Hand-over note: door-side hinge part for rebated interior doors

The customer makes solid timber interior doors with a lip that laps over the frame. They buy frame parts separately, to suit timber or steel frames. They want the matching door-side part of a three-knuckle hinge, with its pin: 200,000 a year.

**Door.** Up to 60 kg, 1 m wide and 2 m high, on two hinges 1.4 m apart. With poor fitting one hinge carries all the weight, and it must take no permanent set. The lip stands 13 mm out from the door's edge. Behind it the edge is 45 mm deep. Fitters rout the recess with a 20 mm cutter and use 4.5 mm countersunk wood screws with 9 mm heads, which must not stand proud.

**Frame part.** Its knuckle is 50 mm long and 15 mm across, and grips an 8 mm pin. Ours must line up with it. The pin's axis stands 23.5 mm out from the door's edge and 1.25 mm behind the lip's back face.

**Use.** Indoors, wiped with a damp cloth, about 50 openings a day for ten years, and nobody will oil it. Our half must not stop the door before a right angle. Friction may cost 3 N at the handle, 0.9 m from the hinges. Play at the pin should stay within 0.15 mm, because the customer has had complaints about loose doors. The pin must not creep up by more than 1 mm, yet a fitter with a helper must be able to take the door off with a blade, a drift and a hammer.

**Stock and looks.** One item for left and right doors. No taller than 120 mm overall. What shows on a hung door should go with satin silver-coloured handles.

**Cost.** 1.50 euros to make, without screws.

---

The door weighs 60 x 9.81 = 589 N, and I let one hinge carry all of it along the pin. The weight also hangs half a metre out from the hinges, so the top hinge is pulled and the bottom one pushed with 589 x 0.5 / 1.4 = 210 N across the pin. Two knuckles share that, at 105 N each.

**Getting from the door's edge to the pin**

The door's edge and the back of the lip form an inside corner. An angled leaf fits it: a plate let into the edge and a short leg along the lip's back, with a knuckle at each end of the leg and a gap between them for the frame knuckle.

I could weld two pieces of tube to an angle, but that is 400,000 knuckles a year to place, weld and clean before plating. At 1.50 euros I roll the knuckles from the leaf's own sheet. A progressive die then makes the whole leaf from coil, with no machining.

A plain curl would put the pin's axis 6.25 mm to one side of the leg's middle. The frame part wants it 1.25 mm behind the lip, which is the middle of a 2.5 mm leg lying against that lip. So each tab is cranked 58 degrees one way, then curled 318 degrees the other way. The crank starts 14.7 mm from the plate's face, clear of the 13 mm lip. The curl stops just short of the tab, and the open seam lets the plating baths drain.

The sheet's thickness is squeezed from both sides. The screw heads need a 90 degree sink, which I make 10 mm across over a 6.4 mm hole, so it is 1.8 mm deep. In 2 mm sheet that leaves a land of 0.2 mm; in 2.5 mm sheet it leaves 0.7 mm. With 3 mm sheet a 15 mm knuckle has a 9 mm bore, and a liner round the 8 mm pin would have a wall of well under 0.5 mm. I take 2.5 mm sheet, which gives a 10 mm bore. Its steel is HC340LA: DC01 rolls more easily, but could yield at the notch corner.

The plate reaches 40.5 mm from the lip's back, inside the 45 mm edge. Its free corners have a 10 mm radius to suit the cutter. At the lip the cutter leaves the recess's corners just as round, and a leaf with square ends would go in only after the fitter had squared them by hand. So the die cuts 10 mm out of each end of the bend, which leaves 80 mm of it to hold the leg. Four screws sit in two rows 13 mm apart, with 81 and 37.5 mm between the holes of a row, so that no more than two stand in one line of grain.

**Turning without oil**

Bare steel knuckles on a steel pin would need oil. Sintered bronze bushes would run, but they could not be made with springs in them, which I want for holding the pin. I choose a moulded acetal liner in each knuckle, with a flange that faces the gap. The upper flange carries the door and the lower one limits lift.

The flange is 13.5 mm across and 0.8 mm thick. About 50 mm² of it is backed by the knuckle's steel, so the pressure is 589 / 50 = 12 MPa, against the 60 MPa or more at which acetal yields. How far the flange creeps under the standing weight has to be measured in the wear test. The side load puts 105 / (8 x 8) = 1.6 MPa on the straight bore. With a friction coefficient of 0.2, the flange drags with 589 x 0.2 x 5.7 mm = 0.67 Nm, and the two pins with 2 x 210 x 0.2 x 4 mm = 0.34 Nm. At the handle that is 1.0 / 0.9 = 1.1 N.

The gap is 52 mm. Two flanges leave 50.4 mm for the 50 mm frame knuckle.

The liner's seat is 10.1 mm, +0.12/-0.02, so its smallest size is still tight in the bore. Pressing it in closes its 8.3 mm bore by about 0.1 mm and leaves about 0.2 mm of play. I would like less, but the seat's band is 0.14 mm wide, and the pin's plating and the moulded bore vary too. With 0.15 mm as the upper limit, some hinges would bind.

**Keeping the pin in, and getting it out**

A grub screw could hold the pin, but it adds a tapped hole to every leaf and a groove to every pin. The liner can do the work. Its far end is slit into four fingers with a 7.4 mm bead inside. The pin's 8 mm shank pushes them open by 0.3 mm, and they close behind a 30 degree shoulder near its top. The pin can rise 0.2 mm before the shoulder meets the bead. I estimate 8 to 28 N to pull it past, still to be tested; the capped pin weighs about 0.4 N.

The lower liner is the same piece, and its fingers catch a grooved plug on the bottom cap. The leaf is symmetric about its mid-height, and either knuckle takes either end of the pin. For a door of the other hand the fitter turns the leaf over, and the pin and bottom cap change ends.

The pin could have its head formed on. It would then need a neck rolled in under the head for the fingers, and decorative nickel on 90 mm of shank that the knuckles hide. I make the top cap separately and press it on a knurled 6.1 mm spigot. The pin is cold headed from C10C wire and zinc plated; the caps are headed from the same steel and nickel plated to match the leaf.

The top cap stands still with the pin while the knuckle turns under it. Its 9.2 mm stem has 0.4 mm of room all round in the bore, more than half the pin's play, so the side load stays on the acetal. Both caps stand on a 13.5 mm collar, 0.5 mm high, which leaves a slot for a blade under the 15 mm rim.

Liner and cap stem together take 19.5 + 4 = 23.5 mm, so the knuckles are 24 mm long and the leaf 100 mm high. With 30 mm knuckles the hinge would be 120.6 mm tall over the caps and miss the limit.

**Putting it together**

Each liner goes into the gap from the side and is pressed into its knuckle up to the flange. The bottom cap clicks in from below. The top cap is pressed on the pin, and the capped pin is pushed down through both liners. The fitter prises off the bottom cap, taps the pin up with a drift, brings in the frame knuckle, drives the pin home and presses the bottom cap back in. The wood screws are the fitter's; I buy no other parts.

**Against the brief**

- *Whole door on one hinge, no permanent set:* missed so far. Bending in the tab's plane is only 589 x 10 / (2.5 x 24² / 6) = 25 MPa, but the notch corner concentrates the combined load. For a leaf uncut at the bend I estimate 230 to 300 MPa there. DC01 yields at 140 to 280 MPa and could take a set of about a thousandth of a millimetre at that spot. The corner's 1.25 mm radius already ends where the crank begins, so a larger one would run into the bend. The leaf is therefore of HC340LA, which yields at 340 MPa or more. That is only 40 MPa in hand, and the cuts at the ends of the bend take support from under the knuckles. The stress in the cut leaf, at the notch corner and at the cuts themselves, has to be worked out. HC340LA also springs back further than DC01 and cracks sooner in a tight bend, so the die has to be tried with it.
- *Play within 0.15 mm:* missed. It is about 0.2 mm, and could reach 0.45 mm at the limits of all pieces. That is the price of a moulded liner that must not bind. To meet 0.15 mm, the liners must be moulded undersize and reamed from the gap once pressed in, to a size worked out from the plated pin. Whether an angle head fits in there beside the leg and reams both liners in line has to be tried, and 400,000 bores a year will add to the cost.
- *Handle force up to 3 N:* met by calculation, at 1.1 N.
- *Pin creep up to 1 mm:* 0.2 mm as drawn, but not shown until the catch's force is tested against what turning and lifting the door put on the pin.
- *Right-angle opening:* met for this half. The leg's edge clears the frame knuckle by 2.5 mm. Each frame part still needs a trial fit.
- *Lip, edge, cutter and pin axis:* met, as worked above. The cuts at the ends of the bend clear the round corners that the cutter leaves at the lip.
- *Screw heads:* met; a 9 mm head sits below the face in a 10 mm sink.
- *Height up to 120 mm:* met, at 108.6 mm.
- *One item for both hands:* met, with the pin and bottom cap changed over by the fitter for one of the hands.
- *Door off with blade, drift and hammer:* provided for; to be tried at a door.
- *Ten years without oil, damp wiping:* to be tested, above all the wear of the thin flange.
- *Satin silver look:* met with satin nickel on leaf and caps; the liners' 0.8 mm flange edges show beside it as thin pale lines.
- *1.50 euros:* not costed. The one-piece leaf, the headed pin and caps, and one liner for both knuckles serve it. Whether they are enough has to be worked out before release, with the reaming included.

**Notch corner and loose pin**

The model below still has the liners as moulded. Besides the costing and the tests listed above, two things hold up its release: the reaming, because loose doors are what the customer complains of, and the stress in the cut leaf, because its answer may alter the die.

design.py (build123d, millimetres) builds the pieces and their assembly, and ends with product, the parts list, where each made piece names the folder of its shop programs. Its other words: bodies: what moves as one, the first standing still; joins: how the copies of a body hold; joints: a tree, each at 0 in the pose drawn; holds_by: the pair that keeps a setting, or hand, or load; followers: pushed along until they touch; order: each copy with the way it comes from, and how far; show: about six seconds of the product at work; stands: false if it is held, hung or bolted down; mounted: what a wall, door or bench holds; comes_out: pulls right out; part_of: the larger machine; limbs: a latch, tab or flap that bends as part of its piece; yearly: how many are made in a year; spec: the ratings, loads, sizes and flows of such a product; turn: leaves its place by turning; tolerances: datums, sizes and fits that matter, by piece.

FILE: design.py
"""Door-side part of a three-knuckle hinge for rebated doors."""
from math import cos, radians, sin, tan

from build123d import *


# Leaf
SHEET = 2.5
HEIGHT = 100
PLATE_W = 38  # free edge to the leg's inner face
CORNER_R = 10  # suits the recess of a 20 mm router cutter
BEND_R = 1.25
RELIEF_PLATE, RELIEF_LEG = 5, 3  # cut out at the ends of the bend, from the inner corner
LEG_W = 13.5  # plate face to the leg's edge between the knuckles
NOTCH_R = 1.25
REACH = 23.5  # plate face to the pin's axis
KNUCKLE_D = 15
KNUCKLE_L = 24  # leaves room for a 50 mm frame knuckle between the flanges
BORE = KNUCKLE_D - 2 * SHEET  # plain, as sized in the die
CRANK = 58  # degrees; sets the knuckle in line with the leg
CURL = 318  # degrees; the seam lies against the leg
HOLE_D = 6.4
SINK_D = 10  # 90 degree seat for a 4.5 or 5 mm countersunk wood screw
HOLE_PAIRS = [(9.5, 81), (22.5, 37.5)]  # from the free edge, spacing

# Pin
PIN_D = 8  # the frame part's knuckle goes on this
SPIGOT_D = 6.1  # knurled
TIP_D, TIP_L = 5, 5
TIP_ROOM = 1  # to the bottom cap's plug
END_PLAY = 0.2  # the pin rises so far before the bead meets its shoulder

# Bush: a liner whose four fingers catch the pin's shoulder, or the bottom cap's plug
FLANGE_D = 13.5
FLANGE_H = 0.8  # as thin as the mould can be fed through
FLANGE_EDGE_R = 0.3
BUSH_MOUTH_D = 9.4
BUSH_BORE, BEARING_L = PIN_D + 0.3, 8  # closes by 0.1 when pressed in; has draft beyond
SLEEVE_L = 19.5
SEAT_D, SEAT_L = BORE + 0.1, 7  # pressed into the knuckle; has draft beyond
SEAT_LIMITS = [-0.02, 0.12]  # the smallest seat is still tight in the largest bore
CONE_D, CONE_END_D, CONE_L = SEAT_D - 0.15, 9.15, 8  # leads the bush in; leaves the fingers room to open
FINGER_L, FINGER_BORE = 7.5, PIN_D + 0.05
FINGER_OPENS = 3.2  # degrees, as the pin passes
SLIT_W, SLIT_R, SLIT_DRAFT = 2.5, 1, 1
BEAD_D, BEAD_L = PIN_D - 0.6, 1
BEAD_LEAD_L, BEAD_LEAD_D = 0.6, 7.8
CATCH = 30  # degrees from the axis; bead and shoulders part under a hand's pull

# Caps
CAP_H = 3.8
CAP_EDGE_R = 0.4
COLLAR_D = 13.5
COLLAR_H = 0.5
STEM_L = 4
TOP_STEM_D = BORE - 0.8  # turns clear of the knuckle when the door pulls the pin to one side of the bush
SOCKET_D = SPIGOT_D - 0.1
CAP_FLOOR = 2.3
BOTTOM_STEM_D = BORE - 0.2  # slips into either knuckle, for a door of either hand
PLUG_L = 4.5  # of the pin's diameter, beyond the stem
PLUG_LEAD_L, PLUG_LEAD_D = 1.8, 7
GROOVE_D = BEAD_D - 0.2
DRAW = 0.2  # the groove's flank lies so far into the bead, which draws the cap up to the knuckle
LEAD_L, LEAD_DEPTH = 0.6, 0.15  # lead-in on stems and spigot

# The crank: a bend and a short flat that meet the curl on its tangent
BEND_MID_R = BEND_R + SHEET / 2
CURL_MID_R = (KNUCKLE_D - SHEET) / 2
CRANK_FLAT = ((BEND_MID_R + CURL_MID_R) * cos(radians(CRANK)) - BEND_MID_R) / sin(radians(CRANK))
CRANK_AT = REACH - (BEND_MID_R + CURL_MID_R) * sin(radians(CRANK)) - CRANK_FLAT * cos(radians(CRANK))

GAP = HEIGHT - 2 * KNUCKLE_L
HOLES = [(edge, side * spacing / 2) for edge, spacing in HOLE_PAIRS for side in (-1, 1)]
AXIS_X, AXIS_Y = SHEET / 2, -REACH
CAP_RISE = CAP_H + COLLAR_H
MID_Z = CAP_RISE + HEIGHT / 2
STEM_END = CAP_RISE + STEM_L
PLUG_END = STEM_END + PLUG_L
TIP_Z = PLUG_END + TIP_ROOM
PIN_L = 2 * MID_Z - CAP_FLOOR - TIP_Z
FINGERS = {"finger 1": (1, 1), "finger 2": (-1, 1), "finger 3": (-1, -1), "finger 4": (1, -1)}
UPWARD = (Align.CENTER, Align.CENTER, Align.MIN)
DOWNWARD = (Align.CENTER, Align.CENTER, Align.MAX)


def catch_at(d):
    """How far from a cap's outer face the cone of the bead's flank has the diameter d."""
    return CAP_RISE + KNUCKLE_L - SLEEVE_L + BEAD_L + (d - BEAD_D) / 2 / tan(radians(CATCH))


def make_leaf():
    """Origin at mid-height, where the inner faces of plate and leg meet."""
    with BuildPart() as leaf:
        with BuildSketch():
            with BuildLine():
                plate = Line((-PLATE_W, SHEET / 2), (-BEND_R, SHEET / 2))
                bend = JernArc(plate @ 1, plate % 1, BEND_MID_R, -90)
                leg = Line(bend @ 1, (AXIS_X, -CRANK_AT))
                crank = JernArc(leg @ 1, leg % 1, BEND_MID_R, CRANK)
                flat = PolarLine(crank @ 1, CRANK_FLAT, direction=crank % 1)
                JernArc(flat @ 1, flat % 1, CURL_MID_R, -CURL)
            trace(line_width=SHEET)
        extrude(amount=HEIGHT / 2, both=True)
        # Ends of the bend, clear of the round corners that the cutter leaves at the lip
        with BuildSketch(Plane.YZ):
            with Locations([(-RELIEF_LEG, side * HEIGHT / 2) for side in (-1, 1)]):
                RectangleRounded(KNUCKLE_D, 2 * CORNER_R, NOTCH_R, align=(Align.MIN, Align.CENTER))
        extrude(amount=RELIEF_PLATE, both=True, mode=Mode.SUBTRACT)
        fillet(leaf.edges().filter_by(Axis.Y).group_by(Axis.X)[1], CORNER_R - SHEET - RELIEF_PLATE)
        fillet(leaf.edges().filter_by(Axis.Y).group_by(Axis.X)[0], CORNER_R)
        # Gap for the frame part's knuckle
        with BuildSketch(Plane.YZ):
            with Locations((-LEG_W, 0)):
                RectangleRounded(REACH, GAP, NOTCH_R, align=(Align.MAX, Align.CENTER))
        extrude(amount=KNUCKLE_D, both=True, mode=Mode.SUBTRACT)
        with Locations(Plane.XZ):
            with Locations([(edge - PLATE_W, z) for edge, z in HOLES]):
                CounterSinkHole(HOLE_D / 2, SINK_D / 2, SHEET, counter_sink_angle=90)
    return leaf.part


def headed_cap(stem_d):
    """What both caps share. The outer face lies on z = 0, the stem points up."""
    with BuildPart() as cap:
        Cylinder(KNUCKLE_D / 2, CAP_H, align=UPWARD)
        fillet(cap.edges().filter_by(GeomType.CIRCLE), CAP_EDGE_R)
        Cylinder(COLLAR_D / 2, CAP_RISE, align=UPWARD)
        Cylinder(stem_d / 2, STEM_END - LEAD_L, align=UPWARD)
        with Locations((0, 0, STEM_END - LEAD_L)):
            Cone(stem_d / 2, stem_d / 2 - LEAD_DEPTH, LEAD_L, align=UPWARD)
    return cap.part


def make_top_cap():
    with BuildPart() as cap:
        add(headed_cap(TOP_STEM_D))
        with Locations((0, 0, STEM_END)):
            Hole(SOCKET_D / 2, STEM_END - CAP_FLOOR)
    return cap.part


def plugged_cap():
    """The bottom cap before its groove is rolled."""
    with BuildPart() as cap:
        add(headed_cap(BOTTOM_STEM_D))
        Cylinder(PIN_D / 2, PLUG_END - PLUG_LEAD_L, align=UPWARD)
        with Locations((0, 0, PLUG_END)):
            Cone(PIN_D / 2, PLUG_LEAD_D / 2, PLUG_LEAD_L, align=DOWNWARD)
    return cap.part


def make_bottom_cap():
    with BuildPart() as cap:
        add(plugged_cap())
        with BuildSketch(Plane.XZ):
            Polygon((GROOVE_D / 2, STEM_END), (PIN_D / 2, STEM_END), (PIN_D / 2, catch_at(PIN_D) - DRAW),
                    (GROOVE_D / 2, catch_at(GROOVE_D) - DRAW), align=None)
        revolve(axis=Axis.Z, mode=Mode.SUBTRACT)
    return cap.part


def bush_bore():
    """The bush's inside from the flange to the bead's crest, as (r, z)."""
    flank = catch_at(FINGER_BORE) - catch_at(BEAD_D)
    return [(BUSH_BORE / 2, 0), (BUSH_BORE / 2, -BEARING_L), (FINGER_BORE / 2, BEAD_L + flank - SLEEVE_L),
            (BEAD_D / 2, BEAD_L - SLEEVE_L)]


def make_bush():
    """Origin in the face that seats on the knuckle; the sleeve points down."""
    with BuildPart() as bush:
        Cylinder(FLANGE_D / 2, FLANGE_H, align=UPWARD)
        fillet(bush.edges().sort_by(Axis.Z)[-1], FLANGE_EDGE_R)
        with Locations((0, 0, FLANGE_H)):
            CounterSinkHole(BUSH_BORE / 2, BUSH_MOUTH_D / 2, counter_sink_angle=90)
        with BuildSketch(Plane.XZ):
            Polygon(*bush_bore(), (BEAD_D / 2, BEAD_LEAD_L - SLEEVE_L), (BEAD_LEAD_D / 2, -SLEEVE_L),
                    (CONE_END_D / 2, -SLEEVE_L), (CONE_D / 2, CONE_L - SLEEVE_L),
                    (SEAT_D / 2, -SEAT_L), (SEAT_D / 2, 0), align=None)
        revolve(axis=Axis.Z)
        for plane in (Plane.XZ, Plane.YZ):
            with BuildSketch(plane) as slit:
                with Locations((0, -SLEEVE_L)):
                    Trapezoid(SLIT_W, FINGER_L, 90 - SLIT_DRAFT, align=(Align.CENTER, Align.MIN))
                fillet(slit.vertices().group_by(Axis.Y)[-1], SLIT_R)
            extrude(amount=BORE, both=True, mode=Mode.SUBTRACT)
    return bush.part


def pin_outline():
    """Half section of the pin, as (r, z) from the tip."""
    cap_face = PIN_L + CAP_FLOOR
    shoulder = [(d / 2, cap_face - catch_at(d) - END_PLAY) for d in (PIN_D, SPIGOT_D)]
    return [(0, 0), (TIP_D / 2, 0), (PIN_D / 2, TIP_L), *shoulder,
            (SPIGOT_D / 2, PIN_L - LEAD_L), (SPIGOT_D / 2 - LEAD_DEPTH, PIN_L), (0, PIN_L)]


def make_pin():
    with BuildPart() as pin:
        with BuildSketch(Plane.XZ):
            Polygon(*pin_outline(), align=None)
        revolve(axis=Axis.Z)
    return pin.part


def finger(name, x, y):
    """The upper bush's finger in the quadrant (x, y); it bends outward about its root."""
    root = (CONE_D + BUSH_BORE) / 4 * cos(radians(45))
    low, high = -SLEEVE_L - 1, FINGER_L - SLEEVE_L - SLIT_R
    return {"name": name, "of": "Bush-2", "axis": [-y, -x, 0], "range": [0, FINGER_OPENS],
            "at": [AXIS_X - x * root, AXIS_Y + y * root, MID_Z + GAP / 2 + SLEEVE_L - FINGER_L],
            "box": [[min(0, x * BORE), min(0, y * BORE), low], [max(0, x * BORE), max(0, y * BORE), high]]}


if __name__ == "__main__":
    bush = make_bush()
    assembly = Compound(children=[
        Location((0, 0, MID_Z)) * make_leaf(),  # Leaf-1
        Location((AXIS_X, AXIS_Y, MID_Z - GAP / 2)) * bush,  # Bush-1
        Location((AXIS_X, AXIS_Y, MID_Z + GAP / 2), (0, 180, 0)) * bush,  # Bush-2
        Location((AXIS_X, AXIS_Y, 0)) * make_bottom_cap(),  # Bottom cap-1
        Location((AXIS_X, AXIS_Y, TIP_Z)) * make_pin(),  # Pin-1
        Location((AXIS_X, AXIS_Y, 2 * MID_Z), (180, 0, 0)) * make_top_cap(),  # Top cap-1
    ])

product = {
    "name": "Door-side hinge part for rebated doors",
    "yearly": 200000,
    "part_of": "three-knuckle door hinge, whose frame part holds the pin",
    "stands": False,
    "mounted": ["Leaf-1"],  # screwed to the door, with which it moves; the fitter supplies the screws
    "pieces": {
        "Leaf": {"folder": "leaf", "material": "steel HC340LA", "finish": "satin nickel"},
        "Pin": {"folder": "pin", "material": "cold-heading steel C10C", "finish": "zinc steel"},
        "Top cap": {"folder": "top_cap", "material": "cold-heading steel C10C", "finish": "satin nickel"},
        "Bottom cap": {"folder": "bottom_cap", "material": "cold-heading steel C10C", "finish": "satin nickel"},
        "Bush": {"folder": "bush", "material": "acetal (POM)", "finish": "#d4d8dc plastic"},
    },
    "bodies": {"pin": ["Pin-1", "Top cap-1"], "leaf": ["Leaf-1", "Bush-1", "Bush-2", "Bottom cap-1"]},
    "joins": [["Bush-1", "Leaf-1", "press"], ["Bush-2", "Leaf-1", "press"], ["Bottom cap-1", "Bush-1", "snap"],
              ["Top cap-1", "Pin-1", "press"]],
    # The leaf swings freely on the pin, which the frame part holds; the frame and the wall end the swing.
    "joints": [{"name": "door", "type": "turn-slide", "on": "pin", "moves": "leaf",
                "at": [AXIS_X, AXIS_Y, MID_Z], "axis": [0, 0, -1], "range": {"turn": [0, 180], "slide": [0, HEIGHT]},
                "comes_out": True, "holds_by": ["finger 1", "Pin-1"]}],
    "limbs": [finger(name, *quadrant) for name, quadrant in FINGERS.items()],
    "followers": [{"joint": name, "between": [name, "Pin-1"], "toward": -1} for name in FINGERS],
    "order": [
        {"put": ["Leaf-1"]},
        {"put": ["Bush-1"], "path": [[0, 0, SLEEVE_L + 2], [0, -KNUCKLE_D, 0]]},
        {"put": ["Bush-2"], "path": [[0, 0, -SLEEVE_L - 2], [0, -KNUCKLE_D, 0]]},
        {"put": ["Bottom cap-1"], "from": [0, 0, -1], "travel": KNUCKLE_L},
        {"group": "capped pin", "steps": [{"put": ["Pin-1"]},
                                          {"put": ["Top cap-1"], "from": [0, 0, 1], "travel": STEM_END}]},
        {"put": ["@capped pin"], "from": [0, 0, 1], "travel": HEIGHT},
    ],
    "tolerances": {"Bush": {"features": [{"at": [SEAT_D / 2, 0, -SEAT_L / 2], "size": SEAT_LIMITS}]}},
    "spec": {"size": [PLATE_W + AXIS_X + KNUCKLE_D / 2, SHEET + REACH + KNUCKLE_D / 2, 2 * MID_Z], "grams": 186,
             # A 60 kg door: the frame knuckle bears up on the upper flange, and pulls the pin along the door's plane
             "loads": [{"on": "Bush-2", "newtons": 590, "way": [0, 0, 1]},
                       {"on": "Pin-1", "newtons": 210, "way": [0, -1, 0], "at": [AXIS_X, AXIS_Y, MID_Z]}]},
    "show": [{"move": {"door.turn": 180}, "seconds": 3}, {"move": {"door.turn": 0}, "seconds": 3}],
}
